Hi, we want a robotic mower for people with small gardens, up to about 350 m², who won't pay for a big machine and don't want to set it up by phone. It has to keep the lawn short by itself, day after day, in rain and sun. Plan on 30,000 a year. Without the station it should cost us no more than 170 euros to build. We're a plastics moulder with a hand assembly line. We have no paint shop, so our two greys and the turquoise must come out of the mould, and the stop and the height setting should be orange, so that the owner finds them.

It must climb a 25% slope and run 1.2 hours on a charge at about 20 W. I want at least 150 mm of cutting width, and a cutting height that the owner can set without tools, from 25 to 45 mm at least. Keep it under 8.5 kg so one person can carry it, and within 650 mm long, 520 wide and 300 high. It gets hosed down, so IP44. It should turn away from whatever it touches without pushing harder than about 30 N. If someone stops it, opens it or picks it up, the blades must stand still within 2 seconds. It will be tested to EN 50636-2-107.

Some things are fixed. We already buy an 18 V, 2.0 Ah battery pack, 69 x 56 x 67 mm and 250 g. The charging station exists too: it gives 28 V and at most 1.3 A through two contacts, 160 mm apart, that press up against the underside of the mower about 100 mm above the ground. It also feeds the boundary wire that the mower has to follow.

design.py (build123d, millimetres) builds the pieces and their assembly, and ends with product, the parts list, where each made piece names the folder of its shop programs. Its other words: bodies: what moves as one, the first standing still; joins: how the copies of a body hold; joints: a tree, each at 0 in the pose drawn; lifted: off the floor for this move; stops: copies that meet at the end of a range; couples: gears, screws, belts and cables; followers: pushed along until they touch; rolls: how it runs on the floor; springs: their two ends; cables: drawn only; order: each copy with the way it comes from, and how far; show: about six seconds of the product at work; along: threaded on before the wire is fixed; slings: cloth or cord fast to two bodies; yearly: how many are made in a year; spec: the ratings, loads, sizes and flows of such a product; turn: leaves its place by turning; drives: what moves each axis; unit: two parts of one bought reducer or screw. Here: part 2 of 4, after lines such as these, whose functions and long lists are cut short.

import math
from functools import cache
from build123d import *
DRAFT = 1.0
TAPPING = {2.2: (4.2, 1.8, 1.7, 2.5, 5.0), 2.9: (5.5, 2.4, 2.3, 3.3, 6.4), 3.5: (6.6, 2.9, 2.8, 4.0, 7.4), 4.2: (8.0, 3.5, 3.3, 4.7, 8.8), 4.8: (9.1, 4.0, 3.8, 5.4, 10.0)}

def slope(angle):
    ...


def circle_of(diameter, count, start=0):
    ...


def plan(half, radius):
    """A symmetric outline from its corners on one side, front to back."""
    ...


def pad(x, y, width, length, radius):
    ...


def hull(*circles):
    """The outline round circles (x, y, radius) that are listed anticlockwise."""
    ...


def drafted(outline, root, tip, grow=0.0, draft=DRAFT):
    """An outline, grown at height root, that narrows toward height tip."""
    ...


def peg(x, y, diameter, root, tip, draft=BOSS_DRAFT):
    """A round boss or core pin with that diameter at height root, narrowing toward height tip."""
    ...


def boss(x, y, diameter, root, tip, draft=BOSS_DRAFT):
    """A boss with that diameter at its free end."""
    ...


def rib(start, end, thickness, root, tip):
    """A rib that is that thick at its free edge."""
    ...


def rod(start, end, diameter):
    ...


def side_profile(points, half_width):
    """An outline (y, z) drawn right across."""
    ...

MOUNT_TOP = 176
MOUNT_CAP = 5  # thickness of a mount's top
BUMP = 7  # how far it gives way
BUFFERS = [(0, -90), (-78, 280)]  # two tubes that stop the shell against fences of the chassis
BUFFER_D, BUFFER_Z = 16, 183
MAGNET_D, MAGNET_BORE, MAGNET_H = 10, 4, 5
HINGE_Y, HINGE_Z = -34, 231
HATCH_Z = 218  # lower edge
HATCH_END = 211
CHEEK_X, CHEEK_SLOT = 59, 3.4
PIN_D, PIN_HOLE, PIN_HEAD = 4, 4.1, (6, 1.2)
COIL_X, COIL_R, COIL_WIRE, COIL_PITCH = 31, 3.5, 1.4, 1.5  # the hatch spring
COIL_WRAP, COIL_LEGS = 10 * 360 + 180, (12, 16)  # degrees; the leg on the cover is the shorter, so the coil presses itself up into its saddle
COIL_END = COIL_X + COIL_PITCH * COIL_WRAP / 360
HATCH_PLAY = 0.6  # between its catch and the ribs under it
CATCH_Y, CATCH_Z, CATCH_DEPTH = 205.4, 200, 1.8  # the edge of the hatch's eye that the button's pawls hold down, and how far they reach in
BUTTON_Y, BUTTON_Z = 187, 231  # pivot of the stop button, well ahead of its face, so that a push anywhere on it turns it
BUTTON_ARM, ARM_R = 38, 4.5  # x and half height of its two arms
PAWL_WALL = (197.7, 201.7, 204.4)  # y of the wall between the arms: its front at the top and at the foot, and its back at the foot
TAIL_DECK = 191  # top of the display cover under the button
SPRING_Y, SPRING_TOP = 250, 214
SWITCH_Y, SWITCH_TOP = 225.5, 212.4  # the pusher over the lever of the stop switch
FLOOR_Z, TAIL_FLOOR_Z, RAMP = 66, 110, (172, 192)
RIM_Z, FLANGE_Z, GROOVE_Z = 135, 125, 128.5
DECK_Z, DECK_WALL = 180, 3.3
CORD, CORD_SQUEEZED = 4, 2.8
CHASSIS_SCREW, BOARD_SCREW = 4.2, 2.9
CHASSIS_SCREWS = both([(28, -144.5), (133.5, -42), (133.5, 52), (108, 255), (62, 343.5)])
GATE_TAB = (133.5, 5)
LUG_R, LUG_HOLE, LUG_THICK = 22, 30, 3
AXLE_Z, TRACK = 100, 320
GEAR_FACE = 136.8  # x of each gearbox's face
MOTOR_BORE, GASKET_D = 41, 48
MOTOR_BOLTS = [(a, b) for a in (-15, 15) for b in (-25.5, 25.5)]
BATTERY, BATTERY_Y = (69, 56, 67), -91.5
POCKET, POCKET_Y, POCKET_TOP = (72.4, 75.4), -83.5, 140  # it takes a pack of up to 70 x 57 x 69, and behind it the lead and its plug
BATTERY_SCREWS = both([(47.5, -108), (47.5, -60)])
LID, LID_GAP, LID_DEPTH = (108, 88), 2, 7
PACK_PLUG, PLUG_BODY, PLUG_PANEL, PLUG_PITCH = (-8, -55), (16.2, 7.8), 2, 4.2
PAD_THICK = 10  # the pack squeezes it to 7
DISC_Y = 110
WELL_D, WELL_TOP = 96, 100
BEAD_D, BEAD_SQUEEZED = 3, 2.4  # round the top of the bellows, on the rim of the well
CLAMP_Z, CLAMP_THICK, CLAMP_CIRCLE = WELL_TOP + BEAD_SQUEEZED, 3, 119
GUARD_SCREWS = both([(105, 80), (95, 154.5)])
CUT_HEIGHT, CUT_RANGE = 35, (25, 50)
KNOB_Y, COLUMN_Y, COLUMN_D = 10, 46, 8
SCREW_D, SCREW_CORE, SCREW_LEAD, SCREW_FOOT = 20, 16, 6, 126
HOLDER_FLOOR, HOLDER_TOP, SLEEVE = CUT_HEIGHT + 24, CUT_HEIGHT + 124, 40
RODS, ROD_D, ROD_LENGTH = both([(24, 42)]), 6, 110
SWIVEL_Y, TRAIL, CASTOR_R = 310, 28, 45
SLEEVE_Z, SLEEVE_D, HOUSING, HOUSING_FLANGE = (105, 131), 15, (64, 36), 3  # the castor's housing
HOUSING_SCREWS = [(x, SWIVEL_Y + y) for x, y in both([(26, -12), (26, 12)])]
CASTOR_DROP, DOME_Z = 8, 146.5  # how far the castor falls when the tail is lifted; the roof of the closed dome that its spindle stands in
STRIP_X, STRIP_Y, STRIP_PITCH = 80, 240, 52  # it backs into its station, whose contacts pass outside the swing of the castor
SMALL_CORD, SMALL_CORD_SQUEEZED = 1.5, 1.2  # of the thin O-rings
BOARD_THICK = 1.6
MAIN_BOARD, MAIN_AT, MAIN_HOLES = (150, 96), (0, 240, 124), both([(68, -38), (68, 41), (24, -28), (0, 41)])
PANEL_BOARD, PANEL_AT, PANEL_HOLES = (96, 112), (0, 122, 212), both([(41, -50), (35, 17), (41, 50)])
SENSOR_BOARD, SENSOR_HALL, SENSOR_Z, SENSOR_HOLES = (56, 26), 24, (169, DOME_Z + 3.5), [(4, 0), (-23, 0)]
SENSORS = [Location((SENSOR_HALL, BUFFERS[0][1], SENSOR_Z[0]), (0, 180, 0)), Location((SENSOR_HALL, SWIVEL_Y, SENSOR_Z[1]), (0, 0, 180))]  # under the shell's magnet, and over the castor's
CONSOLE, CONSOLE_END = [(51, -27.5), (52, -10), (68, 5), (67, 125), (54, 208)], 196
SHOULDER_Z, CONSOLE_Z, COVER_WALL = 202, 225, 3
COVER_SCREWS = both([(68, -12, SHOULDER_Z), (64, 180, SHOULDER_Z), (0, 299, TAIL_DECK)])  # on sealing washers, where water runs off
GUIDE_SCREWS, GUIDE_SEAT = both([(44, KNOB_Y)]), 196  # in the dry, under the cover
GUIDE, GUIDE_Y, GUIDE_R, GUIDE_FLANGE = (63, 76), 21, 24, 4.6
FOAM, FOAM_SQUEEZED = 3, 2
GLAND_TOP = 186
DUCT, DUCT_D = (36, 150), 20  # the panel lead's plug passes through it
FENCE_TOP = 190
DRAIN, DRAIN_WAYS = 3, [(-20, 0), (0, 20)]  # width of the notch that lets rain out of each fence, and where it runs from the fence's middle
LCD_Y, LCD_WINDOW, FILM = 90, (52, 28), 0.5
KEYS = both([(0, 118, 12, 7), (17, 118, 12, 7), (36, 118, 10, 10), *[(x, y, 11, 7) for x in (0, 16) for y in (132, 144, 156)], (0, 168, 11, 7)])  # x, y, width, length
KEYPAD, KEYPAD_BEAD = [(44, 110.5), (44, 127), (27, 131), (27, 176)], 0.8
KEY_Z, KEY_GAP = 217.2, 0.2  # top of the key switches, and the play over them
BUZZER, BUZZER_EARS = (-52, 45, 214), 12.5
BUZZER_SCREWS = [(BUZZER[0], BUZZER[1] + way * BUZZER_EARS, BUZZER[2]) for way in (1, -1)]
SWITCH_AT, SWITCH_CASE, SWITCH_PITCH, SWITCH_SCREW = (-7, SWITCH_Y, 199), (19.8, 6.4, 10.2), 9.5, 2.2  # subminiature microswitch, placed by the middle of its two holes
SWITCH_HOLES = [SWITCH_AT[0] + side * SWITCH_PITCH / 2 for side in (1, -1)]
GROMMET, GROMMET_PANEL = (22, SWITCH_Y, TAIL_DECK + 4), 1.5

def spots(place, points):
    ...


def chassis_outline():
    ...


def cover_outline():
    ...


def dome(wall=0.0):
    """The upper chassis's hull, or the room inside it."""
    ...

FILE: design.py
@cache
def make_upper_chassis():
    under, brim = DECK_Z - DECK_WALL, RIM_Z + 3
    _, _, pilot, clearance, stud = TAPPING[CHASSIS_SCREW]
    sensor_posts = spots(SENSORS[0], SENSOR_HOLES)
    fence = BUFFER_D + 0.1 + 2 * BUMP
    slot = pad(*BUFFERS[1], BUFFER_D + 0.5, fence + 1, BUFFER_D / 2)  # the tail runs in it; the nose is free to swing in its round fence
    with BuildPart() as chassis:
        add(dome())
        add([drafted(chassis_outline(), RIM_Z, brim, 5.7), *[boss(x, y, 11.5, RIM_Z, brim) for x, y in CHASSIS_SCREWS], drafted(pad(*GATE_TAB, 12, 14, 1), RIM_Z, brim)])
        add(dome(DECK_WALL), mode=Mode.SUBTRACT)
        add([drafted(cover_outline(), DECK_Z - 1, DECK_Z + 5, a) - drafted(cover_outline(), DECK_Z + 6, DECK_Z - 2, b) for a, b in ((2.5, 0.8), (-3.6, -5.3))])  # groove for the cover's seal
        add(drafted(slot, FENCE_TOP, DECK_Z - 1, 2, -0.5) - drafted(slot, DECK_Z, FENCE_TOP + 1, 0, -0.5))
        add([boss(*BUFFERS[0], fence + 4.4, DECK_Z - 1, FENCE_TOP) - boss(*BUFFERS[0], fence, FENCE_TOP + 1, DECK_Z), boss(0, KNOB_Y, SCREW_CORE + 6, DECK_Z - 1, GLAND_TOP),
             boss(0, COLUMN_Y, COLUMN_D + 5, DECK_Z - 1, GLAND_TOP), boss(*DUCT, DUCT_D + 4.5, DECK_Z - 1, DECK_Z + 8),
             *[boss(x, y, stud, DECK_Z - 1, z - COVER_WALL) for x, y, z in COVER_SCREWS], *[boss(x, y, stud, under + 1, under - 2.5) for x, y, _ in COVER_SCREWS],
             *[boss(x, y, stud, DECK_Z - 1, GUIDE_SEAT) for x, y in GUIDE_SCREWS], *[boss(x, y, ROD_D + 4, DECK_Z - 1, DECK_Z + 2) for x, y in RODS],
             *[boss(x, y, ROD_D + 5, under + 1, HOLDER_TOP + CUT_RANGE[1] - CUT_HEIGHT) for x, y in RODS],
             *[boss(x, y, TAPPING[BOARD_SCREW][4], under + 1, SENSOR_Z[0]) for x, y in sensor_posts],
             *[rib((-86, y), (86, y), 2, DECK_Z - 1, DECK_Z + 12) for y in (KNOB_Y - 14, KNOB_Y + 14)],  # they take the thrust of the height screw at its stops
             *[rib((-x, y), (x, y), 1.8, under + 1, under - 7) for x, y in ((123.5, -38), (109.5, 204), (101, 245))]])
        add([peg(0, KNOB_Y, SCREW_CORE + 0.6, GLAND_TOP, under - 1), peg(0, COLUMN_Y, COLUMN_D + 0.8, GLAND_TOP, under - 1),
             peg(*DUCT, DUCT_D, DECK_Z + 9, under - 1), *[peg(x, y, ROD_D + 0.25, under - 4, DECK_Z - 0.2) for x, y in RODS],
             *[peg(x, y, clearance, RIM_Z - 1, brim + 1, 0) for x, y in CHASSIS_SCREWS], *[peg(x, y, pilot, z - COVER_WALL + 1, under, 0.5) for x, y, z in COVER_SCREWS],
             *[peg(x, y, pilot, GUIDE_SEAT + 1, DECK_Z, 0.5) for x, y in GUIDE_SCREWS], *[peg(x, y, TAPPING[BOARD_SCREW][2], SENSOR_Z[0] - 1, under + 0.8, 0.5) for x, y in sensor_posts]], mode=Mode.SUBTRACT)
        add([rib((x, y), (x + a, y + b), DRAIN, FENCE_TOP + 1, DECK_Z) for (x, y), (a, b) in zip(BUFFERS, DRAIN_WAYS)], mode=Mode.SUBTRACT)
    return chassis.part


def guide_outline(gap=0.0):
    return pad(0, GUIDE_Y, GUIDE[0] + 2 * gap, GUIDE[1] + 2 * gap, GUIDE_R + gap)


def keypad_outline():
    return plan(KEYPAD, 3)


def pin_lug(x, y, z, foot, root):
    """An upright eye for a hinge pin."""
    eye = Plane.YZ.offset(x - 4) * hull((y, z, 5), (y, foot - 8, root))
    return rib((x, y - root - 2), (x, y + root + 2), 2.2, foot - 1, z + 6) & Solid.extrude(eye, (8, 0, 0))


@cache
def make_display_cover():
    foot, under, tail_under = DECK_Z + CORD_SQUEEZED, CONSOLE_Z - COVER_WALL, TAIL_DECK - COVER_WALL
    _, _, small, _, stud = TAPPING[BOARD_SCREW]
    hangers = [(x, y, PANEL_AT[2] + BOARD_THICK) for x, y in spots(Pos(PANEL_AT), PANEL_HOLES)] + BUZZER_SCREWS
    tail_step = lambda wall: side_profile([(CONSOLE_END - wall, TAIL_DECK - wall), (330, TAIL_DECK - wall), (330, 240), (CONSOLE_END - wall - 1, 240)], 120)
    lugs, rest = SWITCH_Y - SWITCH_CASE[1] / 2 - 0.06, HINGE_Y + COIL_LEGS[0] - 1.5
    with BuildPart() as cover:
        add([drafted(cover_outline(), foot, SHOULDER_Z), drafted(plan(CONSOLE, 6), SHOULDER_Z - 1, CONSOLE_Z)])
        add(tail_step(0), mode=Mode.SUBTRACT)
        fillet(cover.edges().group_by(Axis.Z)[-1], 3.5)
        add([room - tail_step(COVER_WALL) for room in (drafted(cover_outline(), foot - 1, SHOULDER_Z - COVER_WALL, -COVER_WALL), drafted(plan(CONSOLE, 6), SHOULDER_Z - 5, under, -COVER_WALL))],
            mode=Mode.SUBTRACT)
        add([*[boss(x, y, stud, under + 1, z) for x, y, z in hangers],
             drafted(keypad_outline(), under + 1, under - 3, 1.5) - drafted(keypad_outline(), under - 4, under + 2, -0.2),  # this fence squeezes the rim of the keypad
             *[rib((x, lugs - 8), (x, lugs), TAPPING[SWITCH_SCREW][4], TAIL_DECK - 1, SWITCH_AT[2] + 2.8) for x in SWITCH_HOLES], boss(*GROMMET[:2], 13.4, TAIL_DECK - 1, GROMMET[2]),
             *[pin_lug(x, HINGE_Y, HINGE_Z, SHOULDER_Z, 14) for x in (CHEEK_X, -CHEEK_X)], *[pin_lug(side * (BUTTON_ARM - 2.8), BUTTON_Y, BUTTON_Z, CONSOLE_Z, 6) for side in (1, -1)],
             *[rib((x, CONSOLE_END - 1.5), (x, HATCH_END - 1), 2.2, TAIL_DECK - 1, HATCH_Z - HATCH_PLAY) for x in (48, -48)],  # the hatch is shut against these
             *[rib((x, PAWL_WALL[2]), (x, HATCH_END), 2.4, TAIL_DECK - 1, CATCH_Z + 2) for x in (24, -24)],  # and the button rests against these
             rib((COIL_X - 6, rest), (COIL_X + 6, rest), 2.4, CONSOLE_Z - 1, HINGE_Z - COIL_R - COIL_WIRE / 2), boss(0, SPRING_Y, 7.4, TAIL_DECK - 1, TAIL_DECK + 5)])
        add([*[peg(x, y, TAPPING[CHASSIS_SCREW][3], z - COVER_WALL - 1, z + 1, 0) for x, y, z in COVER_SCREWS],
             *[peg(x, y, small, z - 1, under + 0.8, 0.5) for x, y, z in hangers], *[rod((x, lugs - 9, SWITCH_AT[2]), (x, lugs + 1, SWITCH_AT[2]), TAPPING[SWITCH_SCREW][2]) for x in SWITCH_HOLES],
             drafted(guide_outline(0.4), under - 1, CONSOLE_Z + 1), drafted(pad(0, LCD_Y, *LCD_WINDOW, 2), under - 1, CONSOLE_Z + 1),
             drafted(pad(0, LCD_Y, LCD_WINDOW[0] + 10.6, LCD_WINDOW[1] + 10.6, 4), CONSOLE_Z + 1, CONSOLE_Z - FILM),
             *[drafted(pad(x, y, w + 0.8, h + 0.8, h / 2), under - 1, CONSOLE_Z + 1) for x, y, w, h in KEYS], peg(*BUZZER[:2], 5, under - 1, CONSOLE_Z + 1, 0),
             peg(*GROMMET[:2], 9.4, tail_under - 1, GROMMET[2] - GROMMET_PANEL), peg(*GROMMET[:2], 5, TAIL_DECK, GROMMET[2] + 1, 0), peg(0, SPRING_Y, 3.4, tail_under - 1, TAIL_DECK + 2.5),
             rod((-65, HINGE_Y, HINGE_Z), (65, HINGE_Y, HINGE_Z), PIN_D + 0.2), rod((-45, BUTTON_Y, BUTTON_Z), (45, BUTTON_Y, BUTTON_Z), PIN_D + 0.2)], mode=Mode.SUBTRACT)
    return cover.part


def cord(outline, grow):
    path = outline.outer_wire().offset_2d(grow, Kind.INTERSECTION)
    with BuildPart() as seal:
        with BuildSketch(Plane(path @ 0, z_dir=path % 0)):
            Circle(CORD / 2)
        sweep(path=path)
    return seal.part


def make_chassis_seal():
    return cord(chassis_outline(), 1.25)


def make_display_seal():
    return cord(cover_outline(), -COVER_WALL / 2)


def make_display_window():
    with BuildPart() as film:
        with BuildSketch():
            RectangleRounded(LCD_WINDOW[0] + 10, LCD_WINDOW[1] + 10, 4)
        extrude(amount=FILM)
    return film.part


def make_keypad():
    under, outline = CONSOLE_Z - COVER_WALL, keypad_outline()
    with BuildPart() as mat:
        add(drafted(outline, under, PANEL_AT[2] + BOARD_THICK))
        add(drafted(outline, PANEL_AT[2], under - 1.2, -1.8), mode=Mode.SUBTRACT)
        add(drafted(outline, under, under + KEYPAD_BEAD, -0.2, 20) - drafted(outline, under, under + KEYPAD_BEAD, -1.7, -20))  # the board presses this bead against the cover, all round the keys
        add([drafted(pad(x, y, w, h, h / 2 - 0.4), under - 0.5, CONSOLE_Z + 2, draft=2) for x, y, w, h in KEYS])
        fillet(mat.edges().group_by(Axis.Z)[-1], 0.8)
        add([boss(x, y, 5.8, under - 1, KEY_Z + KEY_GAP) for x, y, *_ in KEYS])
    return mat.part


def make_battery_cover():
    """A tray whose ribs carry the pack across to the screws, so that the flange stays flat on its seal."""
    top, outline, tray = FLOOR_Z - LID_GAP, pad(0, POCKET_Y, *LID, 8), pad(0, POCKET_Y, *POCKET, 4)
    half = POCKET[0] / 2 + 0.5
    with BuildPart() as lid:
        add([drafted(outline, top, top - 3, draft=1.5), drafted(tray, top - 2, top - LID_DEPTH - 3, 2.6, 15)])
        add(drafted(tray, top + 1, top - LID_DEPTH, 0, 15), mode=Mode.SUBTRACT)
        add([rib((-half, POCKET_Y + 14 * k), (half, POCKET_Y + 14 * k), 1.8, top - LID_DEPTH - 1, FLOOR_Z) for k in range(-2, 3)])
        add(drafted(outline, top, top + 3) - drafted(tray, top, top + 3, -1, 15), mode=Mode.SUBTRACT)
        add([boss(x, y, 8, top - 1, FLOOR_Z) for x, y in BATTERY_SCREWS])
        add([peg(x, y, TAPPING[CHASSIS_SCREW][3], top - 4, FLOOR_Z + 1) for x, y in BATTERY_SCREWS], mode=Mode.SUBTRACT)
    return lid.part


def make_battery_seal():
    with BuildPart() as seal:
        with BuildSketch():
            RectangleRounded(POCKET[0] + 10, POCKET[1] + 10, 7)
            RectangleRounded(POCKET[0] + 1, POCKET[1] + 1, 3, mode=Mode.SUBTRACT)
        extrude(amount=FOAM)
    return seal.part


def make_guide_seal():
    with BuildPart() as seal:
        with BuildSketch():
            add(guide_outline(GUIDE_FLANGE))
            add(guide_outline(0.4), mode=Mode.SUBTRACT)
        extrude(amount=FOAM)
    return seal.part


def make_battery_pad():
    with BuildPart() as foam:
        with BuildSketch():
            RectangleRounded(50, 40, 3)
        extrude(amount=PAD_THICK)
    return foam.part


MOUNT_BORE = 10.7


def make_shell_mount():
    height = MOUNT_TOP - RIM_Z
    with BuildPart() as mount:
        with BuildSketch(Plane.XZ):
            Polygon((16.5, -LUG_THICK - 3), (18, -LUG_THICK - 1), (18, -LUG_THICK), (LUG_HOLE / 2, -LUG_THICK), (LUG_HOLE / 2, 0), (18, 0), (18, 2), (15.2, 3), (11.6, height - 1.5), (10, height),
                    (MOUNT_BORE / 2, height), (MOUNT_BORE / 2, height - MOUNT_CAP), (9, height - MOUNT_CAP), (12.4, 2), (12.8, -LUG_THICK - 3), align=None)
        revolve(axis=Axis.Z)
    return mount.part


STRIP_THICK, STRIP_WIDTH, STRIP_BEND, STRIP_R = 1, 14, 45, 2
STRIP_HOLES = [(-STRIP_PITCH / 2, 4.5), (STRIP_PITCH / 2, 4)]  # y and diameter: for a screw, and for a self-clinching stud M4
STRIP_FOOT, STRIP_DROP, STRIP_SKID = 33, 8, 9  # half its length, depth and half the length of its contact face


def make_charging_strip():
    knee = STRIP_SKID + STRIP_DROP / slope(STRIP_BEND)
    half, middle = [(STRIP_FOOT, 0), (knee, 0), (STRIP_SKID, -STRIP_DROP)], STRIP_THICK / 2
    with BuildPart() as strip:
        with BuildSketch(Plane.YZ):
            with BuildLine():
                FilletPolyline(*[(y, z - middle) for y, z in half], *[(-y, z - middle) for y, z in reversed(half)], radius=STRIP_R + middle)
            trace(line_width=STRIP_THICK)
        extrude(amount=STRIP_WIDTH / 2, both=True)
        for y, diameter in STRIP_HOLES:
            with Locations((0, y)):
                Hole(diameter / 2)
    return strip.part


HINGE_PIN, BUTTON_PIN = 37, 83  # lengths under their heads
HINGE_KNURL, HINGE_POINT = (4.15, 3.4), 1.5  # diameter and length of the knurl that bites into the hatch; length of the lead-in
BUTTON_HEAD = BUTTON_ARM + 1.5  # x of its head; the push-on washer lies as far out on the other side


def coil_tips():
    """Ends of the hatch spring's legs, from the hinge: (root, tip) on the cover and under the hatch."""
    turn = math.radians(COIL_WRAP)
    root = Vector(COIL_END - COIL_X, -COIL_R * math.sin(turn), -COIL_R * math.cos(turn))
    return (Vector(0, 0, -COIL_R), Vector(0, COIL_LEGS[0], -COIL_R)), (root, root + Vector(0, -math.cos(turn), math.sin(turn)) * COIL_LEGS[1])


def make_hatch_spring():
    legs = coil_tips()
    with BuildPart() as spring:
        with BuildSketch(Plane.YZ.offset(-COIL_WIRE / 2)):
            Circle(COIL_R + COIL_WIRE / 2)
            Circle(COIL_R - COIL_WIRE / 2, mode=Mode.SUBTRACT)
        extrude(amount=legs[1][0].X + COIL_WIRE)
        add([rod(root, tip, COIL_WIRE - 0.02) for root, tip in legs])
    return spring.part


PIN_CHAMFER = 0.3


def pin(diameter, length):
    with BuildPart() as part:
        Cylinder(diameter / 2, length)
        chamfer(part.edges().filter_by(GeomType.CIRCLE), PIN_CHAMFER)
    return part.part


def hinge_pin_outline():
    (head, height), (knurl, length), r = PIN_HEAD, HINGE_KNURL, PIN_D / 2
    return [(0, -HINGE_PIN), (r - HINGE_POINT / 2, -HINGE_PIN), (r, HINGE_POINT - HINGE_PIN), (r, -length - 0.3), (knurl / 2, -length), (knurl / 2, 0),
            (head / 2, 0), (head / 2, height - PIN_CHAMFER), (head / 2 - PIN_CHAMFER, height), (0, height)]


def make_hinge_pin():
    return turned(*hinge_pin_outline())


def make_button_pin():
    head, height = PIN_HEAD
    with BuildPart() as part:
        Cylinder(PIN_D / 2, BUTTON_PIN, align=(Align.CENTER, Align.CENTER, Align.MAX))
        chamfer(part.edges().sort_by(Axis.Z)[0], PIN_CHAMFER)
        Cylinder(head / 2, height, align=(Align.CENTER, Align.CENTER, Align.MIN))
    return part.part


def make_guide_rod():
    return pin(ROD_D, ROD_LENGTH)


def tube(outside, bore, length):
    with BuildPart() as part:
        with BuildSketch():
            Circle(outside / 2)
            Circle(bore / 2, mode=Mode.SUBTRACT)
        extrude(amount=length)
    return part.part


BUTTON_SPRING = (10, 0.8, SPRING_TOP - TAIL_DECK, 31, 8)  # outside, wire, fitted and free length, active coils
DETENT_SPRING = (4, 0.45, 10, 13, 9)


def make_button_spring():
    outside, wire, length, *_ = BUTTON_SPRING
    return tube(outside, outside - 2 * wire, length)


def make_detent_spring():
    outside, wire, length, *_ = DETENT_SPRING
    return tube(outside, outside - 2 * wire, length)


BOARD_CORNER, BOARD_HOLE = 3, 3.2


def bare_board(size, holes):
    with BuildPart() as board:
        with BuildSketch():
            RectangleRounded(*size, BOARD_CORNER)
            with Locations(*holes):
                Circle(BOARD_HOLE / 2, mode=Mode.SUBTRACT)
        extrude(amount=BOARD_THICK)
    return board.part


def make_main_board():
    with BuildPart() as board:
        add(bare_board(MAIN_BOARD, MAIN_HOLES))
        for ways, pitch, place in (BATTERY_PLUG, CUTTER_PLUG):
            with Locations(place), GridLocations(pitch, 1, ways, 1):
                Hole(0.85)  # for the pins of the two large sockets
    return board.part


def make_panel_board():
    return bare_board(PANEL_BOARD, PANEL_HOLES)


def make_sensor_board():
    return bare_board(SENSOR_BOARD, SENSOR_HOLES)


# Drive wheels and castor

GEAR_D, GEAR_LENGTH, GEAR_BOLT_CIRCLE, GEAR_RATIO = 36, 40, 28, 81
GEAR_PILOT, MOTOR_LENGTH = (22, 2.5), 48
SHAFT_D, SHAFT_FLAT = 8, 3  # the flat lies this far from the axis
SEAL_D, SEAL_W, SEAL_Z = 16, 7, 2.7  # shaft seal DIN 3760 8 x 16 x 7
MOUNT_PLATE, MOUNT_THICK, MOUNT_PAD = (48, 66), 3.2, 4.7  # the pad lies over the gearbox
WHEEL_Z = TRACK / 2 - GEAR_FACE
WHEEL_R, WHEEL_RIM, WHEEL_WIDTH, WHEEL_WEB = 100, 92, 30, 3.6
TREAD_THICK, LUGS = 4, 20
HUB_FLATS, HUB_LENGTH, HUB_SPIGOT = 17, 11, (12, WHEEL_WEB - 0.04)  # the spigot passes through the wheel, so the nut clamps metal on metal
HUB_Z, SHAFT_END = WHEEL_Z - WHEEL_WEB / 2 - HUB_LENGTH, WHEEL_Z + 11
HUB_POCKET, SHAFT_THREAD = 9, 5  # depth of the pocket whose floor lies on the shoulder of the shaft
HUB_HOLE = SHAFT_THREAD + 0.2
CASTOR_PIN, CASTOR_GRIP, CASTOR_END, CASTOR_HEAD = 8, 40.2, 44, (13, 3)
CLIP_GROOVE, CLIP_THICK = 7, 0.9  # retaining washer DIN 6799 7
FORK_WIDTH, FORK_WALL, FORK_TOP = 40, 3.2, 100
FORK_BORE, AXLE_BORE, SWIVEL_BORE = CASTOR_PIN, CASTOR_PIN + 0.1, CASTOR_PIN + 0.2
THRUST_WASHER = (16, 8.4, 1.6)
FORK_SEAT = SLEEVE_Z[0] - THRUST_WASHER[2]
FORK_SIDE = [(SWIVEL_Y - 14, 110), (SWIVEL_Y - 14, 88), (SWIVEL_Y + 19, 39), (SWIVEL_Y + 23, 35), (SWIVEL_Y + 33, 35), (SWIVEL_Y + 37, 40), (SWIVEL_Y + 42, 90), (SWIVEL_Y + 48, 92), (SWIVEL_Y + 48, 110)]
SPINDLE_Z, SPINDLE_END, SPINDLE_MAGNET = 91, 54, (6, 3)
SPINDLE_KNURL = (8.08, 10)  # mean diameter and length of the diamond knurl, pitch 0.8, that holds it in the fork
SPINDLE_POCKET = (SPINDLE_MAGNET[0] + 0.1, SPINDLE_MAGNET[1])
SPINDLE_GRIP = SLEEVE_Z[1] + CASTOR_DROP - SPINDLE_Z  # from its head to the clip


def turned(*outline):
    """A round piece from its half outline (radius, height)."""
    with BuildPart() as part:
        with BuildSketch(Plane.XZ):
            Polygon(*outline, align=None)
        revolve(axis=Axis.Z)
    return part.part


def make_motor_mount():
    outline = pad(0, 0, *MOUNT_PLATE, 9)
    with BuildPart() as mount:
        add([drafted(outline, 0, MOUNT_THICK), boss(0, 0, GEAR_D, 1, MOUNT_PAD), boss(0, 0, SEAL_D + 4.6, 1, SEAL_Z + SEAL_W), boss(0, 0, MOTOR_BORE - 0.3, 1, -8) - peg(0, 0, GEAR_D + 0.5, -9, 0)])
        add([rib((0, -31), (0, 31), 2, 1, 8), rib((-22, 0), (22, 0), 2, 1, 8)])
        add([peg(0, 0, GEAR_PILOT[0] + 0.1, -1, SEAL_Z, 0), peg(0, 0, SEAL_D, 12, 0, 0), *[peg(*bolt, TAPPING[CHASSIS_SCREW][3], -1, 5, 0) for bolt in MOTOR_BOLTS],
             *[boss(*bolt, 3.4, MOUNT_PAD + 1, -1) for bolt in circle_of(GEAR_BOLT_CIRCLE, 4, 45)]], mode=Mode.SUBTRACT)
    return mount.part


def make_wheel_gearbox():
    r, (pilot, height) = GEAR_D / 2, GEAR_PILOT
    with BuildPart() as box:
        add(turned((4.05, height), (pilot / 2 - 0.4, height), (pilot / 2, height - 0.4), (pilot / 2, 0), (r - 0.4, 0), (r, -0.4),
                   *[p for z in (-13, -25, -36) for p in ((r, z + 0.3), (r - 0.4, z), (r, z - 0.3))],  # joints of bearing cover, two ring gears and motor flange
                   (r, -GEAR_LENGTH), (3.5, -GEAR_LENGTH), (3.5, -24), (14.5, -24), (14.5, -15), (4.05, -15)))
        add([peg(*bolt, 3, 0, -7, 0) for bolt in circle_of(GEAR_BOLT_CIRCLE, 4, 45)], mode=Mode.SUBTRACT)
    return box.part


def make_wheel_shaft():
    r, seat, stud, end = SHAFT_D / 2, HUB_Z + HUB_POCKET, SHAFT_THREAD / 2, SHAFT_END
    with BuildPart() as shaft:
        add(turned((0, -23.5), (14, -23.5), (14, -15.1), (r, -15.1), (r, seat - 0.6), (r - 0.2, seat), (stud, seat), (stud, end - 0.5), (stud - 0.5, end), (0, end)))
        with Locations((SHAFT_FLAT, 0, HUB_Z - 0.4)):
            Box(4, 10, 30, align=(Align.MIN, Align.CENTER, Align.MIN), mode=Mode.SUBTRACT)
    return shaft.part


def make_wheel_motor_stator():
    r, front, back = GEAR_D / 2 - 0.1, -GEAR_LENGTH, -GEAR_LENGTH - MOTOR_LENGTH
    with BuildPart() as motor:
        add(turned((2.05, front), (r, front), (r, back + 1), (r - 1, back), (r - 2, back), (r - 2, back - 4), (0, back - 4), (0, back), (2.05, back), (2.05, back + 7), (10, back + 7), (10, front - 6), (2.05, front - 6)))
        with Locations((0, 0, back - 6)):
            Box(6, 20, 5)  # socket for phases and Hall sensors
    return motor.part


def make_wheel_motor_rotor():
    front, back = -GEAR_LENGTH, -GEAR_LENGTH - MOTOR_LENGTH
    return turned((0, -24), (2.75, -24), (2.75, front + 2), (2, front + 2), (2, front - 6.1), (9.5, front - 6.1), (9.5, back + 7.1), (2, back + 7.1), (2, back + 1), (0, back + 1))


def make_shaft_seal():
    r = SEAL_D / 2
    return turned((SHAFT_D / 2, SEAL_W), (r, SEAL_W), (r, 0.5), (r - 0.5, 0), (r - 1.2, 0), (r - 1.2, SEAL_W - 1.5), (5.6, SEAL_W - 1.5), (5.6, 1), (SHAFT_D / 2, 2), (4.6, 4.5))


def hexagon(flats):
    with BuildSketch() as outline:
        RegularPolygon(flats / 2, 6, major_radius=False)
        fillet(outline.vertices(), 1)
    return outline.face()


def hub_bore():
    with BuildSketch() as bore:
        Circle(SHAFT_D / 2 + 0.03)
        with Locations((SHAFT_FLAT + 0.03, 0)):
            Rectangle(4, 10, align=(Align.MIN, Align.CENTER), mode=Mode.SUBTRACT)
    return bore.face()


def hub_pocket(depth):
    """The room for a flatted shaft end."""
    return Solid.extrude(hub_bore(), (0, 0, depth))


def make_wheel_hub():
    spigot, length = HUB_SPIGOT
    with BuildPart() as hub:
        extrude(hexagon(HUB_FLATS), amount=HUB_LENGTH)
        add(peg(0, 0, spigot, HUB_LENGTH, HUB_LENGTH + length, 0))
        add([hub_pocket(HUB_POCKET), peg(0, 0, HUB_HOLE, 0, HUB_LENGTH + length, 0)], mode=Mode.SUBTRACT)
    return hub.part


def wheel_rim():
    half, lean = WHEEL_WIDTH / 2, WHEEL_WIDTH / 2 * slope(DRAFT)
    side = [(0, WHEEL_WEB / 2), (WHEEL_RIM - 3.6, WHEEL_WEB / 2), (WHEEL_RIM - 3.6 + lean, half), (WHEEL_RIM - lean, half), (WHEEL_RIM, 1.3), (WHEEL_RIM + 1.2, 1.1)]
    return turned(*side, *[(r, -z) for r, z in reversed(side)])


@cache
def make_drive_wheel():
    web, half = WHEEL_WEB / 2, WHEEL_WIDTH / 2
    with BuildPart() as wheel:
        add(wheel_rim())
        add([rib(a, b, 2.2, 1, -half + 5) for a, b in zip(circle_of(HUB_FLATS + 4.4, 12), circle_of(2 * WHEEL_RIM - 4, 12))])
        add([rib(a, b, 2.2, -1, half - 4) for a, b in zip(circle_of(27, 6, 15), circle_of(2 * WHEEL_RIM - 4, 6, 15))])
        add([drafted(hexagon(HUB_FLATS + 6), 0, -web - HUB_LENGTH + 1), boss(0, 0, 30, 0, half), boss(0, 0, 110, 0, -half + 5.5) - peg(0, 0, 105.6, -half, 1)])
        add([drafted(hexagon(HUB_FLATS + 0.1), -web, -web - HUB_LENGTH, draft=-0.5), boss(0, 0, 24.6, half + 1, web), boss(0, 0, HUB_SPIGOT[0] + 0.1, -web - 1, web + 0.1)], mode=Mode.SUBTRACT)
    return wheel.part


@cache
def make_tread():
    half, base = WHEEL_WIDTH / 2, WHEEL_RIM + TREAD_THICK
    block = Face(Wire.make_polygon([(base - 1.5, -5), (WHEEL_R, -2.6), (WHEEL_R, 2.6), (base - 1.5, 5)]))
    with BuildPart() as tread:
        add(turned((WHEEL_RIM - 2, -half), (base - 1.2, -half), (base - 0.3, -half + 1), (base, 0), (base - 0.3, half - 1), (base - 1.2, half), (WHEEL_RIM - 2, half)))
        add([Rot(0, 0, 360 / LUGS * (k + 0.25 * (1 - way))) * drafted(block, 0, way * (half - 1)) for k in range(LUGS) for way in (1, -1)])
        add(wheel_rim(), mode=Mode.SUBTRACT)
    return tread.part


def make_castor_fork():
    outline = pad(0, SWIVEL_Y + 17, FORK_WIDTH, 58, 6)
    with BuildPart() as fork:
        add(drafted(outline, 34, FORK_TOP, 0.1, 0.6))
        fillet(fork.edges().group_by(Axis.Z)[-1], 3.5)
        add(drafted(outline, 33, FORK_TOP - 3.5, 0.1 - FORK_WALL, 0.6), mode=Mode.SUBTRACT)
        add(side_profile(FORK_SIDE, 30), mode=Mode.INTERSECT)
        add([boss(0, SWIVEL_Y, 14, FORK_TOP - 1, SPINDLE_Z), boss(0, SWIVEL_Y, 14.5, FORK_TOP - 1, FORK_SEAT), rib((-17.5, SWIVEL_Y), (17.5, SWIVEL_Y), 2.2, FORK_TOP - 1, SPINDLE_Z + 1)])
        add([peg(0, SWIVEL_Y, FORK_BORE, 80, 115, 0), rod((-30, SWIVEL_Y + TRAIL, CASTOR_R), (30, SWIVEL_Y + TRAIL, CASTOR_R), AXLE_BORE)], mode=Mode.SUBTRACT)
    return fork.part


def make_castor_housing():
    """The spindle turns and slides in it. It screws into the dome of the chassis from outside, so nothing passes through the floor."""
    foot = TAIL_FLOOR_Z - HOUSING_FLANGE
    with BuildPart() as housing:
        add([drafted(pad(0, SWIVEL_Y, *HOUSING, 6), TAIL_FLOOR_Z, foot), boss(0, SWIVEL_Y, SLEEVE_D, TAIL_FLOOR_Z - 1, SLEEVE_Z[1]), boss(0, SWIVEL_Y, SLEEVE_D, foot + 1, SLEEVE_Z[0])])
        add([peg(0, SWIVEL_Y, SWIVEL_BORE, *SLEEVE_Z, 0), *[peg(x, y, TAPPING[CHASSIS_SCREW][3], TAIL_FLOOR_Z, foot) for x, y in HOUSING_SCREWS]], mode=Mode.SUBTRACT)
    return housing.part


def castor_pin(grip, end):
    (head, height), r, groove = CASTOR_HEAD, CASTOR_PIN / 2, grip + CLIP_THICK + 0.05
    return turned((0, -height), (head / 2 - 0.5, -height), (head / 2, -height + 0.5), (head / 2, 0), (r, 0), (r, grip), (CLIP_GROOVE / 2, grip), (CLIP_GROOVE / 2, groove),
                  (r, groove), (r, end - 0.6), (r - 0.4, end), (0, end))


def make_rear_axle():
    return castor_pin(CASTOR_GRIP, CASTOR_END)


def make_swivel_spindle():
    (pocket, depth), (knurl, length) = SPINDLE_POCKET, SPINDLE_KNURL
    with BuildPart() as spindle:
        add(castor_pin(SPINDLE_GRIP, SPINDLE_END))
        add(peg(0, 0, knurl, 0, length, 0))
        add(peg(0, 0, pocket, SPINDLE_END, SPINDLE_END - depth, 0), mode=Mode.SUBTRACT)
    return spindle.part


def make_rear_wheel():
    hub, half, bore = FORK_WIDTH / 2 - FORK_WALL - 0.4, 15, CASTOR_PIN / 2 + 0.1
    with BuildPart() as wheel:
        with BuildSketch(Plane.XZ):
            with BuildLine():
                side = [(CASTOR_R - 1.6, half), (CASTOR_R - 4, half), (CASTOR_R - 4.3, 1.7), (bore + 3.4, 1.7), (bore + 3, hub), (bore + hub * slope(0.55), hub)]
                Polyline(*side, (bore, 0), *[(r, -z) for r, z in reversed(side)])
                ThreePointArc((CASTOR_R - 1.6, -half), (CASTOR_R, 0), (CASTOR_R - 1.6, half))
            make_face()
        revolve(axis=Axis.Z)
    return wheel.part


# Cutting unit and height adjuster

CUTTER_D, CUTTER_LENGTH, CUTTER_BOLT_CIRCLE, CUTTER_SPIGOT = 48, 52, 34, 22
CUP_D, CUP_FLOOR, SLEEVE_BORE = 56, 3, ROD_D + 0.15
NUT_Z, NUT_ARC, NUT_PLAY = HOLDER_TOP - 7, 75, 0.2  # height of the nut's thread, half its arc, and its play
THREAD_TOP, THREAD_ROOT, THREAD_FLANK = 172, 1.6, 30
KNOB_Z, KNOB_TOP, KNOB_R, KNOB_FLATS = 226, 238, 23, 14
KNOB_SCREW, KNOB_BOSS = 3.5, 11  # the screw that keeps the knob on, and the length of its boss
DETENT_R, DETENTS, BALL_D, BALL_Z, NOTCH_D = 16.2, 6, 4, 225.3, 8
SCREW_PLAY = 0.5  # along the height screw, between the chassis halves
NUT_LENGTH = 14
END_PIN, END_PIN_HOLE, END_PIN_GAP = (3, 26), 2.9, 0.2  # pressed across the screw's foot; the nut lands on it at the lowest height, so the knob can't jack the chassis apart
END_PIN_Z = HOLDER_TOP - (CUT_HEIGHT - CUT_RANGE[0]) - NUT_LENGTH - END_PIN_GAP - END_PIN[0] / 2
COLUMN_LENGTH, COLUMN_SUNK, COLUMN_CORE = 88, 10, 4.4
LEAD_WIDTH, LEAD_DEPTH = 10, 20  # of the notch for the lead of the motor, in the rim of the holder
CUTTER_SEAL = 41  # bore of the O-ring under the motor
DISC_R, DISC_Z, DISC_THICK = 70, CUT_HEIGHT + 1.2, 3.5
PIVOT_R, BLADE, BLADE_HOLE, BLADE_TIP, BLADE_CORNER = 62, (35, 18, 0.6), 6.3, 22.5, 1
BLADE_BEVEL, BLADE_ANGLE = 0.45, 15  # depth and angle of the grinding
HUB_D, HUB_FLANGE, HUB_BOSS, HUB_TOP, HUB_PILOT, HUB_BOLT_CIRCLE, HUB_SCREW_HOLE = 38, 5, 16, 13, (14, 3), 30, 4.3
GUARD_R, GUARD_Z, GUARD_FRONT, GUARD_BRIM, GUARD_THICK = 94, CUT_RANGE[0] - 5, 40, 18, 3  # its edge stays below the blades at every setting
GUARD_PITCH, GUARD_SLOT = 10, (7, 35)  # degrees from tooth to tooth; width and height of the gaps that let the clippings out
CUTTER_END, CUTTER_TAP = DISC_Z + DISC_THICK - HOLDER_FLOOR - CUP_FLOOR, 11  # the end of the motor's shaft, from its face, and the depth of the M4 thread in it
BLADE_SCREW = (11, 2.2, 6, 1.4, 7)  # head and its height, shoulder and its length, length of the M4 thread
BLADE_SLOT = (1.2, 1.1)
BLADES = [Pos(0, DISC_Y) * Rot(0, 0, 90 + 120 * k) * Pos(PIVOT_R, 0) for k in range(3)]

def thread_turn(bulge, arc=360.0):
    """A piece of the height screw's groove, or with its flanks drawn in, of the nut's thread."""
    root, crest = SCREW_CORE / 2 - bulge, SCREW_D / 2 + 0.6
    low = THREAD_ROOT / 2 + bulge * 0.6
    high = low + (crest - root) * slope(THREAD_FLANK)
    path = Helix(SCREW_LEAD, SCREW_LEAD * arc / 360, SCREW_CORE / 2)
    return Solid.sweep(Face(Wire.make_polygon([(root, 0, -low), (crest, 0, -high), (crest, 0, high), (root, 0, low)])), path, is_frenet=True)


def knob_seat(z, grow):
    """The tapered, flatted end of the height screw."""
    with BuildSketch() as outline:
        Circle(SCREW_CORE / 2 - 0.1)
        Rectangle(KNOB_FLATS, 20, mode=Mode.INTERSECT)
    return drafted(outline.face(), z, z + KNOB_TOP - KNOB_Z - 2.5, grow)


def screw_bore(top):
    return peg(0, 0, 12.4, SCREW_FOOT - 6, top - 2.5, 0.55)


def end_pin_hole(diameter):
    return rod((-SCREW_D, 0, END_PIN_Z), (SCREW_D, 0, END_PIN_Z), diameter)


@cache
def make_height_screw():
    core, collar, top, groove = SCREW_CORE / 2, DECK_Z - DECK_WALL - SCREW_PLAY, KNOB_TOP - 2.5, thread_turn(0)
    turns = [NUT_Z + SCREW_LEAD * k for k in range(-5, 4) if NUT_Z + SCREW_LEAD * (k + 1) < THREAD_TOP]
    with BuildPart() as screw:
        add(turned((core - 0.6, SCREW_FOOT - 6), (core - 0.1, SCREW_FOOT - 5.5), (core - 0.1, SCREW_FOOT), (SCREW_D / 2, SCREW_FOOT), (SCREW_D / 2, collar - 1.9), (SCREW_D / 2 + 1.5, collar - 1.8),
                   (SCREW_D / 2 + 1.5, collar), (core, collar), (core, KNOB_Z), (0, KNOB_Z), (0, SCREW_FOOT - 6)))
        add(knob_seat(KNOB_Z, 0))
        add(screw_bore(top), mode=Mode.SUBTRACT)
        add(boss(0, 0, TAPPING[KNOB_SCREW][4], top - 1, top - KNOB_BOSS))
        add(peg(0, 0, TAPPING[KNOB_SCREW][2] + 0.1, top - KNOB_BOSS, top, 0.5), mode=Mode.SUBTRACT)
        for z in turns:
            add(Pos(0, 0, z) * Rot(0, 0, 90) * groove, mode=Mode.SUBTRACT)
        add(end_pin_hole(END_PIN_HOLE), mode=Mode.SUBTRACT)
    return screw.part


def make_end_pin():
    with BuildPart() as part:
        with Locations((0, 0, END_PIN[1] / 2)):
            add(pin(*END_PIN))
    return part.part


def cup_radius(z):
    return CUP_D / 2 + (z - HOLDER_FLOOR) * slope(DRAFT)


def cable_notch():
    return drafted(pad(0, DISC_Y + cup_radius(HOLDER_TOP), LEAD_WIDTH, 12, 1), HOLDER_TOP + 1, HOLDER_TOP - LEAD_DEPTH, draft=3)


@cache
def make_motor_holder():
    plate, (x, y) = HOLDER_TOP - 3, RODS[0]
    outline = hull((0, KNOB_Y, 15), (x, y, 7), (0, DISC_Y, cup_radius(HOLDER_TOP) + 3), (-x, y, 7))
    tooth = Pos(0, KNOB_Y, NUT_Z - SCREW_LEAD * NUT_ARC / 360) * Rot(0, 0, 90 - NUT_ARC) * thread_turn(-NUT_PLAY, 2 * NUT_ARC)
    with BuildPart() as holder:
        add([drafted(outline, HOLDER_TOP, plate), peg(0, DISC_Y, 2 * cup_radius(plate + 1), plate + 1, HOLDER_FLOOR, DRAFT)])
        add([boss(0, KNOB_Y, SCREW_D + 6, plate + 1, HOLDER_TOP - NUT_LENGTH), boss(0, COLUMN_Y, COLUMN_D + 4.6, plate + 1, HOLDER_TOP - COLUMN_SUNK - 2.5), *[boss(*r, ROD_D + 4.8, plate + 1, HOLDER_TOP - SLEEVE) for r in RODS],
             *[rib(r, (r[0] * 0.9, DISC_Y - 10), 2.4, plate + 1, HOLDER_TOP - 20) for r in RODS], *[rib(r, (0, KNOB_Y), 2.4, plate + 1, HOLDER_TOP - 12) for r in RODS]])
        add([peg(0, DISC_Y, 2 * cup_radius(HOLDER_TOP) - 5.6, HOLDER_TOP + 1, HOLDER_FLOOR + CUP_FLOOR, DRAFT),
             peg(0, DISC_Y, CUTTER_SPIGOT + 0.1, HOLDER_FLOOR - 1, HOLDER_FLOOR + 4, 0), *[peg(a, b + DISC_Y, 4.5, HOLDER_FLOOR - 1, HOLDER_FLOOR + 4, 0) for a, b in circle_of(CUTTER_BOLT_CIRCLE, 4, 45)],
             peg(0, KNOB_Y, SCREW_D + 0.5, HOLDER_TOP + 1, HOLDER_TOP - 15, 0), peg(0, COLUMN_Y, COLUMN_D + 0.1, HOLDER_TOP + 1, HOLDER_TOP - COLUMN_SUNK, 0), cable_notch(),
             Pos(0, DISC_Y, HOLDER_FLOOR + CUP_FLOOR - SMALL_CORD_SQUEEZED) * tube(CUTTER_SEAL + 3.6, CUTTER_SEAL - 0.4, 2),
             *[peg(*r, SLEEVE_BORE, HOLDER_TOP + 1, HOLDER_TOP - SLEEVE - 1, 0) for r in RODS]], mode=Mode.SUBTRACT)
        add(tooth)
    return holder.part


GUIDE_FOOT = GLAND_TOP + 0.2
FLANGE_TOP = CONSOLE_Z - COVER_WALL - FOAM_SQUEEZED
GLANDS = [(KNOB_Y, SCREW_CORE, 2.5, 3.4), (COLUMN_Y, COLUMN_D, SMALL_CORD, 2.2)]  # y, the shaft, the cord of its O-ring, and the depth of the groove in the guide's foot


def make_height_guide():
    """It closes the opening in the display cover: foam on its flange, and an O-ring each on screw and indicator."""
    under, seat = CONSOLE_Z - 3, BALL_Z - BALL_D / 2 - DETENT_SPRING[2]
    ears = pad(0, KNOB_Y, 2 * GUIDE_SCREWS[0][0] + 16, 20, 7)
    with BuildPart() as guide:
        add([drafted(guide_outline(), FLANGE_TOP, CONSOLE_Z), *[drafted(flange, FLANGE_TOP, FLANGE_TOP - 2.5) for flange in (guide_outline(GUIDE_FLANGE), ears)]])
        add(drafted(guide_outline(-2.4), FLANGE_TOP - 3, under), mode=Mode.SUBTRACT)
        add([*[boss(0, y, shaft + 2 * cord + 3.4, under + 1, GUIDE_FOOT, DRAFT) for y, shaft, cord, _ in GLANDS], boss(0, KNOB_Y - DETENT_R, BALL_D + 4.4, under + 1, seat - 2),
             boss(0, KNOB_Y - DETENT_R, BALL_D + 3, under + 1, CONSOLE_Z + 0.6), *[boss(x, y, 12.6, FLANGE_TOP - 1, GUIDE_SEAT, DRAFT) for x, y in GUIDE_SCREWS]])
        for y, shaft, cord, depth in GLANDS:
            groove = shaft + 1.64 * cord
            add([peg(0, y, groove + 0.05, GUIDE_FOOT, GUIDE_FOOT + depth, DRAFT), peg(0, y, groove + 0.7, GUIDE_FOOT, GUIDE_FOOT + 0.7, 30), peg(0, y, shaft + 0.6, GUIDE_FOOT + depth + 3, GUIDE_FOOT, DRAFT),
                 boss(0, y, shaft + 2 * cord - 2, CONSOLE_Z + 1, GUIDE_FOOT + depth + 2, DRAFT)], mode=Mode.SUBTRACT)
        add([boss(0, KNOB_Y - DETENT_R, BALL_D + 0.2, CONSOLE_Z + 2, seat),
             *[cut for x, y in GUIDE_SCREWS for cut in (boss(x, y, 8.5, FLANGE_TOP + 1, GUIDE_SEAT + 2.5, DRAFT), peg(x, y, TAPPING[CHASSIS_SCREW][3], GUIDE_SEAT - 1, GUIDE_SEAT + 3, 0))]], mode=Mode.SUBTRACT)
    return guide.part


def knob_outline(inset):
    with BuildSketch() as outline:
        Circle(KNOB_R - inset)
        with PolarLocations(KNOB_R + 6.5, DETENTS):
            Circle(9 + inset, mode=Mode.SUBTRACT)
        fillet(outline.vertices(), 5 - inset)
    return outline.face()


def make_height_knob():
    height, notch = KNOB_TOP - KNOB_Z, BALL_Z - KNOB_Z - (NOTCH_D - BALL_D) / 2
    with BuildPart() as knob:
        extrude(knob_outline(0), amount=height, taper=3)
        fillet(knob.edges().group_by(Axis.Z)[-1], 2)
        extrude(knob_outline(2), amount=height - 2.5, taper=3, mode=Mode.SUBTRACT)
        add([boss(0, 0, 2 * DETENT_R + 2, height - 1, 0) - peg(0, 0, 2 * DETENT_R - 2, -1, height), boss(0, 0, SCREW_CORE + 4.4, height - 1, 0)])
        add([knob_seat(0, 0.08), peg(0, 0, TAPPING[KNOB_SCREW][3], height - 3, height + 1, 0)], mode=Mode.SUBTRACT)
        add([rod((x * 0.88, y * 0.88, notch), (x * 1.1, y * 1.1, notch), NOTCH_D) for x, y in circle_of(2 * DETENT_R, DETENTS, 30)], mode=Mode.SUBTRACT)
    return knob.part


def make_height_indicator():
    """Its rings are read against the guide: one for every 5 mm of cutting height."""
    r, level = COLUMN_D / 2, CONSOLE_Z - (HOLDER_TOP - COLUMN_SUNK) + CUT_HEIGHT
    ticks = [level - h for h in range(CUT_RANGE[1], CUT_RANGE[0] - 1, -5)]
    with BuildPart() as column:
        add(turned((0, 0), (r - 0.4, 0), (r, 0.4), *[p for z in ticks for p in ((r, z - 0.4), (r - 0.35, z), (r, z + 0.4))], (r, COLUMN_LENGTH - 0.5), (r - 0.5, COLUMN_LENGTH), (0, COLUMN_LENGTH)))
        add(peg(0, 0, COLUMN_CORE, 0, COLUMN_LENGTH - 2.5, 0.55), mode=Mode.SUBTRACT)
    return column.part


BELLOWS_WALL, BELLOWS_R, BELLOWS_FOLDS = 1.4, (33, 43), 3
BEAD = (WELL_D / 2 + 1, WELL_TOP + BEAD_SQUEEZED / 2)  # radius and height of its middle
CLAMP_BORE = 2 * BEAD[0] + BEAD_D + 0.8
CLAMP_OUTSIDE, CLAMP_SKIRT = CLAMP_BORE + 6, 9
LIP_R, LIP_SQUEEZED = 23, 1.15  # the bellows' lower lip, between holder and labyrinth ring
RING_THICK, SKIRT_R, SKIRT_DEPTH = 3, 23.7, 9.5


def bellows_line():
    """The middle of its wall, as radius and height."""
    foot, step = HOLDER_FLOOR - LIP_SQUEEZED / 2, (BEAD[1] - HOLDER_FLOOR - 5) / (2 * BELLOWS_FOLDS - 1)
    folds = [(BELLOWS_R[k % 2], HOLDER_FLOOR + 5 + step * k) for k in range(2 * BELLOWS_FOLDS)]
    with BuildLine() as line:
        FilletPolyline((LIP_R + 0.2, foot), (BELLOWS_R[0], foot), *folds, BEAD, radius=1.3)
    return line.wire()


def make_bellows():
    line = bellows_line()
    with BuildPart() as bellows:
        with BuildSketch(Plane.XZ):
            trace(line, line_width=BELLOWS_WALL)
            with Locations(BEAD):
                Circle(BEAD_D / 2)
        revolve(axis=Axis.Z)
    return bellows.part


def make_labyrinth_ring():
    """It clamps the bellows, and its skirt laps the collar of the disc."""
    r = CUP_D / 2
    with BuildPart() as ring_:
        add(turned((6, 0), (LIP_R, 0), (LIP_R, -LIP_SQUEEZED), (r, -LIP_SQUEEZED), (r, -RING_THICK), (SKIRT_R + 2.3, -RING_THICK), (SKIRT_R + 2.15, -SKIRT_DEPTH),
                   (SKIRT_R + 0.15, -SKIRT_DEPTH), (SKIRT_R, -RING_THICK), (6, -RING_THICK)))
        add([peg(*bolt, 4.5, 1, -4, 0) for bolt in circle_of(CUTTER_BOLT_CIRCLE, 4, 45)], mode=Mode.SUBTRACT)
    return ring_.part


def make_bellows_clamp():
    """It presses the bead of the bellows onto the well, from above; its skirt centres it and keeps it flat."""
    ears = [hull((*a, 5.5), (*b, 9)) for a, b in zip(circle_of(CLAMP_CIRCLE, 4, 45), circle_of(CLAMP_BORE - 8, 4, 45))]
    with BuildPart() as clamp:
        add([peg(0, 0, CLAMP_OUTSIDE, CLAMP_THICK, -CLAMP_SKIRT, DRAFT), *[drafted(ear, CLAMP_THICK, 0) for ear in ears]])
        add([boss(0, 0, CLAMP_BORE, -CLAMP_SKIRT, 0, DRAFT), boss(0, 0, 2 * BELLOWS_R[1] + 2, 0, CLAMP_THICK, DRAFT),
             *[peg(*screw, TAPPING[CHASSIS_SCREW][3], 0, CLAMP_THICK) for screw in circle_of(CLAMP_CIRCLE, 4, 45)]], mode=Mode.SUBTRACT)
    return clamp.part


def make_cutting_motor_stator():
    r = CUTTER_D / 2
    with BuildPart() as motor:
        add(turned((4.05, -2), (CUTTER_SPIGOT / 2, -2), (CUTTER_SPIGOT / 2, 0), (r - 1, 0), (r, 1), (r, CUTTER_LENGTH - 2), (r - 2, CUTTER_LENGTH), (12, CUTTER_LENGTH), (11, CUTTER_LENGTH + 3), (0, CUTTER_LENGTH + 3),
                   (0, CUTTER_LENGTH), (4.05, CUTTER_LENGTH), (4.05, CUTTER_LENGTH - 9), (13.5, CUTTER_LENGTH - 9), (13.5, 9), (4.05, 9)))
        with Locations((0, 17, CUTTER_LENGTH + 2)):
            Box(16, 6, 5)  # socket for phases and Hall sensors
        add([peg(*bolt, 4, 0, 7.5, 0) for bolt in circle_of(CUTTER_BOLT_CIRCLE, 4, 45)], mode=Mode.SUBTRACT)
    return motor.part


def make_cutting_motor_rotor():
    r, end = SHAFT_D / 2, CUTTER_END
    with BuildPart() as rotor:
        add(turned((0, end + CUTTER_TAP), (2, end + CUTTER_TAP), (2, end), (r - 0.3, end), (r, end + 0.3), (r, 9.1), (13, 9.1), (13, CUTTER_LENGTH - 9.1), (r, CUTTER_LENGTH - 9.1),
                   (r, CUTTER_LENGTH - 1), (0, CUTTER_LENGTH - 1)))
        with Locations((SHAFT_FLAT, 0, end)):
            Box(4, 10, HUB_TOP + 0.5, align=(Align.MIN, Align.CENTER, Align.MIN), mode=Mode.SUBTRACT)
    return rotor.part


def make_cutting_hub():
    """The flat of the shaft drives it, and a screw from below draws the floor of its pocket onto the shaft's end."""
    (pilot, depth), r = HUB_PILOT, HUB_SCREW_HOLE / 2
    with BuildPart() as hub:
        add(turned((r, -depth), (pilot / 2, -depth), (pilot / 2, 0), (HUB_D / 2, 0), (HUB_D / 2, HUB_FLANGE), (HUB_BOSS / 2, HUB_FLANGE), (HUB_BOSS / 2, HUB_TOP), (r, HUB_TOP)))
        add([hub_pocket(HUB_TOP), *[peg(*bolt, 4, -1, HUB_FLANGE + 1, 0) for bolt in circle_of(HUB_BOLT_CIRCLE, 3, 60)]], mode=Mode.SUBTRACT)
    return hub.part


def make_cutting_disc():
    ring_r, pivots = SKIRT_R - 1, circle_of(2 * PIVOT_R, 3, 90)
    with BuildPart() as disc:
        add(turned((0, 0), (DISC_R, 0), (DISC_R - 0.3, 9), (DISC_R - 2.8, 9), (DISC_R - 3.1, DISC_THICK), (ring_r + 0.25, DISC_THICK), (ring_r, 16), (ring_r - 1.8, 16), (ring_r - 2.05, DISC_THICK), (0, DISC_THICK)))
        add([*[rib(a, b, 2, 1, 6) for a, b in zip(circle_of(2 * ring_r - 2, 6, 30), circle_of(2 * DISC_R - 3, 6, 30))], *[boss(x, y, 11, 1, 9.5) for x, y in pivots]])
        add([peg(0, 0, HUB_PILOT[0] + 0.1, -1, 5, 0), *[peg(*bolt, 4.5, -1, 5, 0) for bolt in circle_of(HUB_BOLT_CIRCLE, 3, 60)], *[peg(x, y, 5, -1, 11, 0) for x, y in pivots]], mode=Mode.SUBTRACT)
    return disc.part


def make_blade():
    length, width, thick = BLADE
    reach = BLADE_BEVEL / slope(BLADE_ANGLE)
    with BuildPart() as blade:
        with BuildSketch():
            with Locations((BLADE_TIP - length / 2, 0)):
                RectangleRounded(length, width, BLADE_CORNER)
            Circle(BLADE_HOLE / 2, mode=Mode.SUBTRACT)
        extrude(amount=thick)
        add([side_profile([(side * width / 2, thick - BLADE_BEVEL), (side * width / 2, thick), (side * (width / 2 - reach), thick)], 30) for side in (1, -1)], mode=Mode.SUBTRACT)
    return blade.part


def make_blade_screw():
    head, height, shoulder, grip, thread = BLADE_SCREW
    with BuildPart() as screw:
        add(turned((0, -grip - height), (head / 2 - 1, -grip - height), (head / 2, -grip - 1), (head / 2, -grip), (shoulder / 2, -grip), (shoulder / 2, 0), (2, 0), (2, thread - 0.5), (1.5, thread), (0, thread)))
        with Locations((0, 0, -grip - height)):
            Box(head + 2, BLADE_SLOT[0], 2 * BLADE_SLOT[1], mode=Mode.SUBTRACT)
    return screw.part


def guard_outline(radius, front):
    with BuildSketch() as outline:
        with BuildLine():
            Polyline((radius, DISC_Y), (radius, front), (-radius, front), (-radius, DISC_Y))
            ThreePointArc((-radius, DISC_Y), (0, DISC_Y + radius), (radius, DISC_Y))
        make_face()
    return outline.face()


@cache
def make_blade_guard():
    """A comb round the flanks and the back of the disc, from wheel to wheel, that keeps feet and fingers from the blades. It is roofed where the floor rises."""
    under, (width, height) = FLOOR_Z - GUARD_THICK, GUARD_SLOT
    gusset = Solid.make_loft([Wire.make_polygon([(GUARD_R + 1.5, -t, z), (GUARD_R + reach, -t, z), (GUARD_R + reach, t, z), (GUARD_R + 1.5, t, z)])
                              for z, reach, t in ((under + 1, GUARD_BRIM - 2, 1.3), (GUARD_Z, 5, 0.9))])
    gap = drafted(pad(GUARD_R + 2, 0, 12, width, 1), GUARD_Z - 1, GUARD_Z + height)
    round_disc = lambda angle: Pos(0, DISC_Y) * Rot(0, 0, angle)
    with BuildPart() as guard:
        add(drafted(guard_outline(GUARD_R + 3.7, GUARD_FRONT + 2), under + 1, GUARD_Z))
        add(drafted(guard_outline(GUARD_R, 0), under + 1, GUARD_Z, draft=-DRAFT), mode=Mode.SUBTRACT)
        add(drafted(guard_outline(GUARD_R + GUARD_BRIM, GUARD_FRONT), FLOOR_Z, under) - drafted(pad(0, DISC_Y - 30, 2 * GUARD_R - 6, WELL_D + 68, 40), under, FLOOR_Z))
        add([round_disc(angle) * gusset for angle in range(0, 181, GUARD_PITCH)] + [Pos(0, y) * Rot(0, 0, angle) * gusset for y in (48, 68, 92) for angle in (0, 180)])
        add([round_disc(angle + GUARD_PITCH / 2) * gap for angle in range(0, 180, GUARD_PITCH)], mode=Mode.SUBTRACT)
        add([peg(x, y, TAPPING[CHASSIS_SCREW][3], under, FLOOR_Z) for x, y in GUARD_SCREWS], mode=Mode.SUBTRACT)
    return guard.part


# Bought parts, to their catalogue sizes


def pan_screw(diameter, length, head, height, point):
    with BuildPart() as screw:
        add(turned((0, -length), (diameter / 2 - point / 2, -length), (diameter / 2, point - length), (diameter / 2, 0), (head / 2, 0), (head / 2, height * 0.55), (head * 0.32, height), (0, height)))
        with BuildSketch(Plane.XY.offset(height)):
            RegularPolygon(diameter * 0.42, 6)
        extrude(amount=-height * 0.6, mode=Mode.SUBTRACT)
    return screw.part


@cache
def tapping_screw(diameter, length):
    return pan_screw(diameter, length, *TAPPING[diameter][:2], 0.8 * diameter)


@cache
def machine_screw(diameter, length):
    return pan_screw(diameter, length, *{3: (5.6, 2.4), 4: (8, 3.1)}[diameter], 0.12 * diameter)


def nut(thread, flats, height, collar=0.0):
    with BuildPart() as part:
        with BuildSketch():
            RegularPolygon(flats / 2, 6, major_radius=False)
        extrude(amount=height)
        if collar:
            add(peg(0, 0, flats - 0.6, height, height + collar, 20))
        Hole(thread / 2)
    return part.part


def make_strip_stud():
    return turned((0, 0), (2, 0), (2, 14.5), (1.55, 15), (0, 15))


def make_clip():
    with BuildPart() as clip:
        with BuildSketch():
            Circle(CLIP_GROOVE)
            Circle(CLIP_GROOVE / 2, mode=Mode.SUBTRACT)
            Polygon((0, -2.9), (8, -2.9), (8, 2.9), (0, 2.9), align=None, mode=Mode.SUBTRACT)
        extrude(amount=CLIP_THICK)
    return clip.part


def o_ring(bore, cord):
    with BuildPart() as seal:
        Torus((bore + cord) / 2, cord / 2)
    return seal.part


def make_push_on_washer():
    teeth = PIN_D / 2 - 0.06  # they bite into the pin
    return turned((teeth, 1.1), (3.4, 0), (5.75, 0), (5.75, 0.25), (3.5, 0.25), (teeth, 1.4))


TERMINAL_THICK, TERMINAL_BARREL = 0.75, 3.3


def make_ring_terminal():
    barrel = TERMINAL_BARREL
    with BuildPart() as terminal:
        with BuildSketch():
            Circle(4)
            Rectangle(6.8, 2.8, align=(Align.MIN, Align.CENTER))
            Circle(2.15, mode=Mode.SUBTRACT)
        extrude(amount=TERMINAL_THICK)
        add([rod((6.2, 0, barrel / 2), (11, 0, barrel / 2), barrel), rod((7, 0, barrel / 2), (17, 0, barrel / 2), barrel + 1)])
        add(rod((11, 0, barrel / 2), (17, 0, barrel / 2), barrel), mode=Mode.SUBTRACT)
    return terminal.part


def make_detent_ball():
    with BuildPart() as ball:
        Sphere(BALL_D / 2)
    return ball.part


def make_magnet():
    with BuildPart() as magnet:
        Cylinder(MAGNET_D / 2, MAGNET_H, align=(Align.CENTER, Align.CENTER, Align.MIN))
        chamfer(magnet.edges().filter_by(GeomType.CIRCLE), 0.2)
        Hole(MAGNET_BORE / 2)
    return magnet.part


def make_castor_magnet():
    diameter, height = SPINDLE_MAGNET
    return turned((0, 0), (diameter / 2 - 0.15, 0), (diameter / 2, 0.15), (diameter / 2, height - 0.15), (diameter / 2 - 0.15, height), (0, height))


def make_battery():
    with BuildPart() as pack:
        Box(*BATTERY, align=(Align.CENTER, Align.CENTER, Align.MIN))
        fillet(pack.edges().filter_by(Axis.Z), 9)
        fillet(pack.edges().group_by(Axis.Z)[0] + pack.edges().group_by(Axis.Z)[-1], 1.5)
    return pack.part


def make_pack_plug():
    # The panel socket with the plug of the pack's lead in it, as one piece
    (width, depth), centred = PLUG_BODY, (Align.CENTER, Align.CENTER, Align.MIN)
    with BuildPart() as pair:
        with Locations((0, 0, -13)):
            Box(width - 0.2, depth - 0.2, 24, align=centred)
        with Locations((0, 0, -23)):
            Box(width - 2.4, 5.4, 10, align=centred)
        with Locations((0, 0, PLUG_PANEL)):
            Box(width + 3, depth - 0.2, 1.2, align=centred)  # shoulder
        add([side_profile([(side * (depth / 2 - 0.5), 0), (side * (depth / 2 + 0.7), 0), (side * (depth / 2 - 0.5), -6)], 2) for side in (1, -1)])  # snap ears
        with Locations((0.4 - width / 2, 0, -21)):
            Box(1.6, 3.4, 8, align=centred)  # latch
    return pair.part


def make_grommet():
    return turned((1.5, 1.5), (3.5, 1.5), (4, 1), (4, 0), (2.5, 0), (2.5, -GROMMET_PANEL), (4, -GROMMET_PANEL), (4, -2.5), (3.5, -3), (1.5, -3))
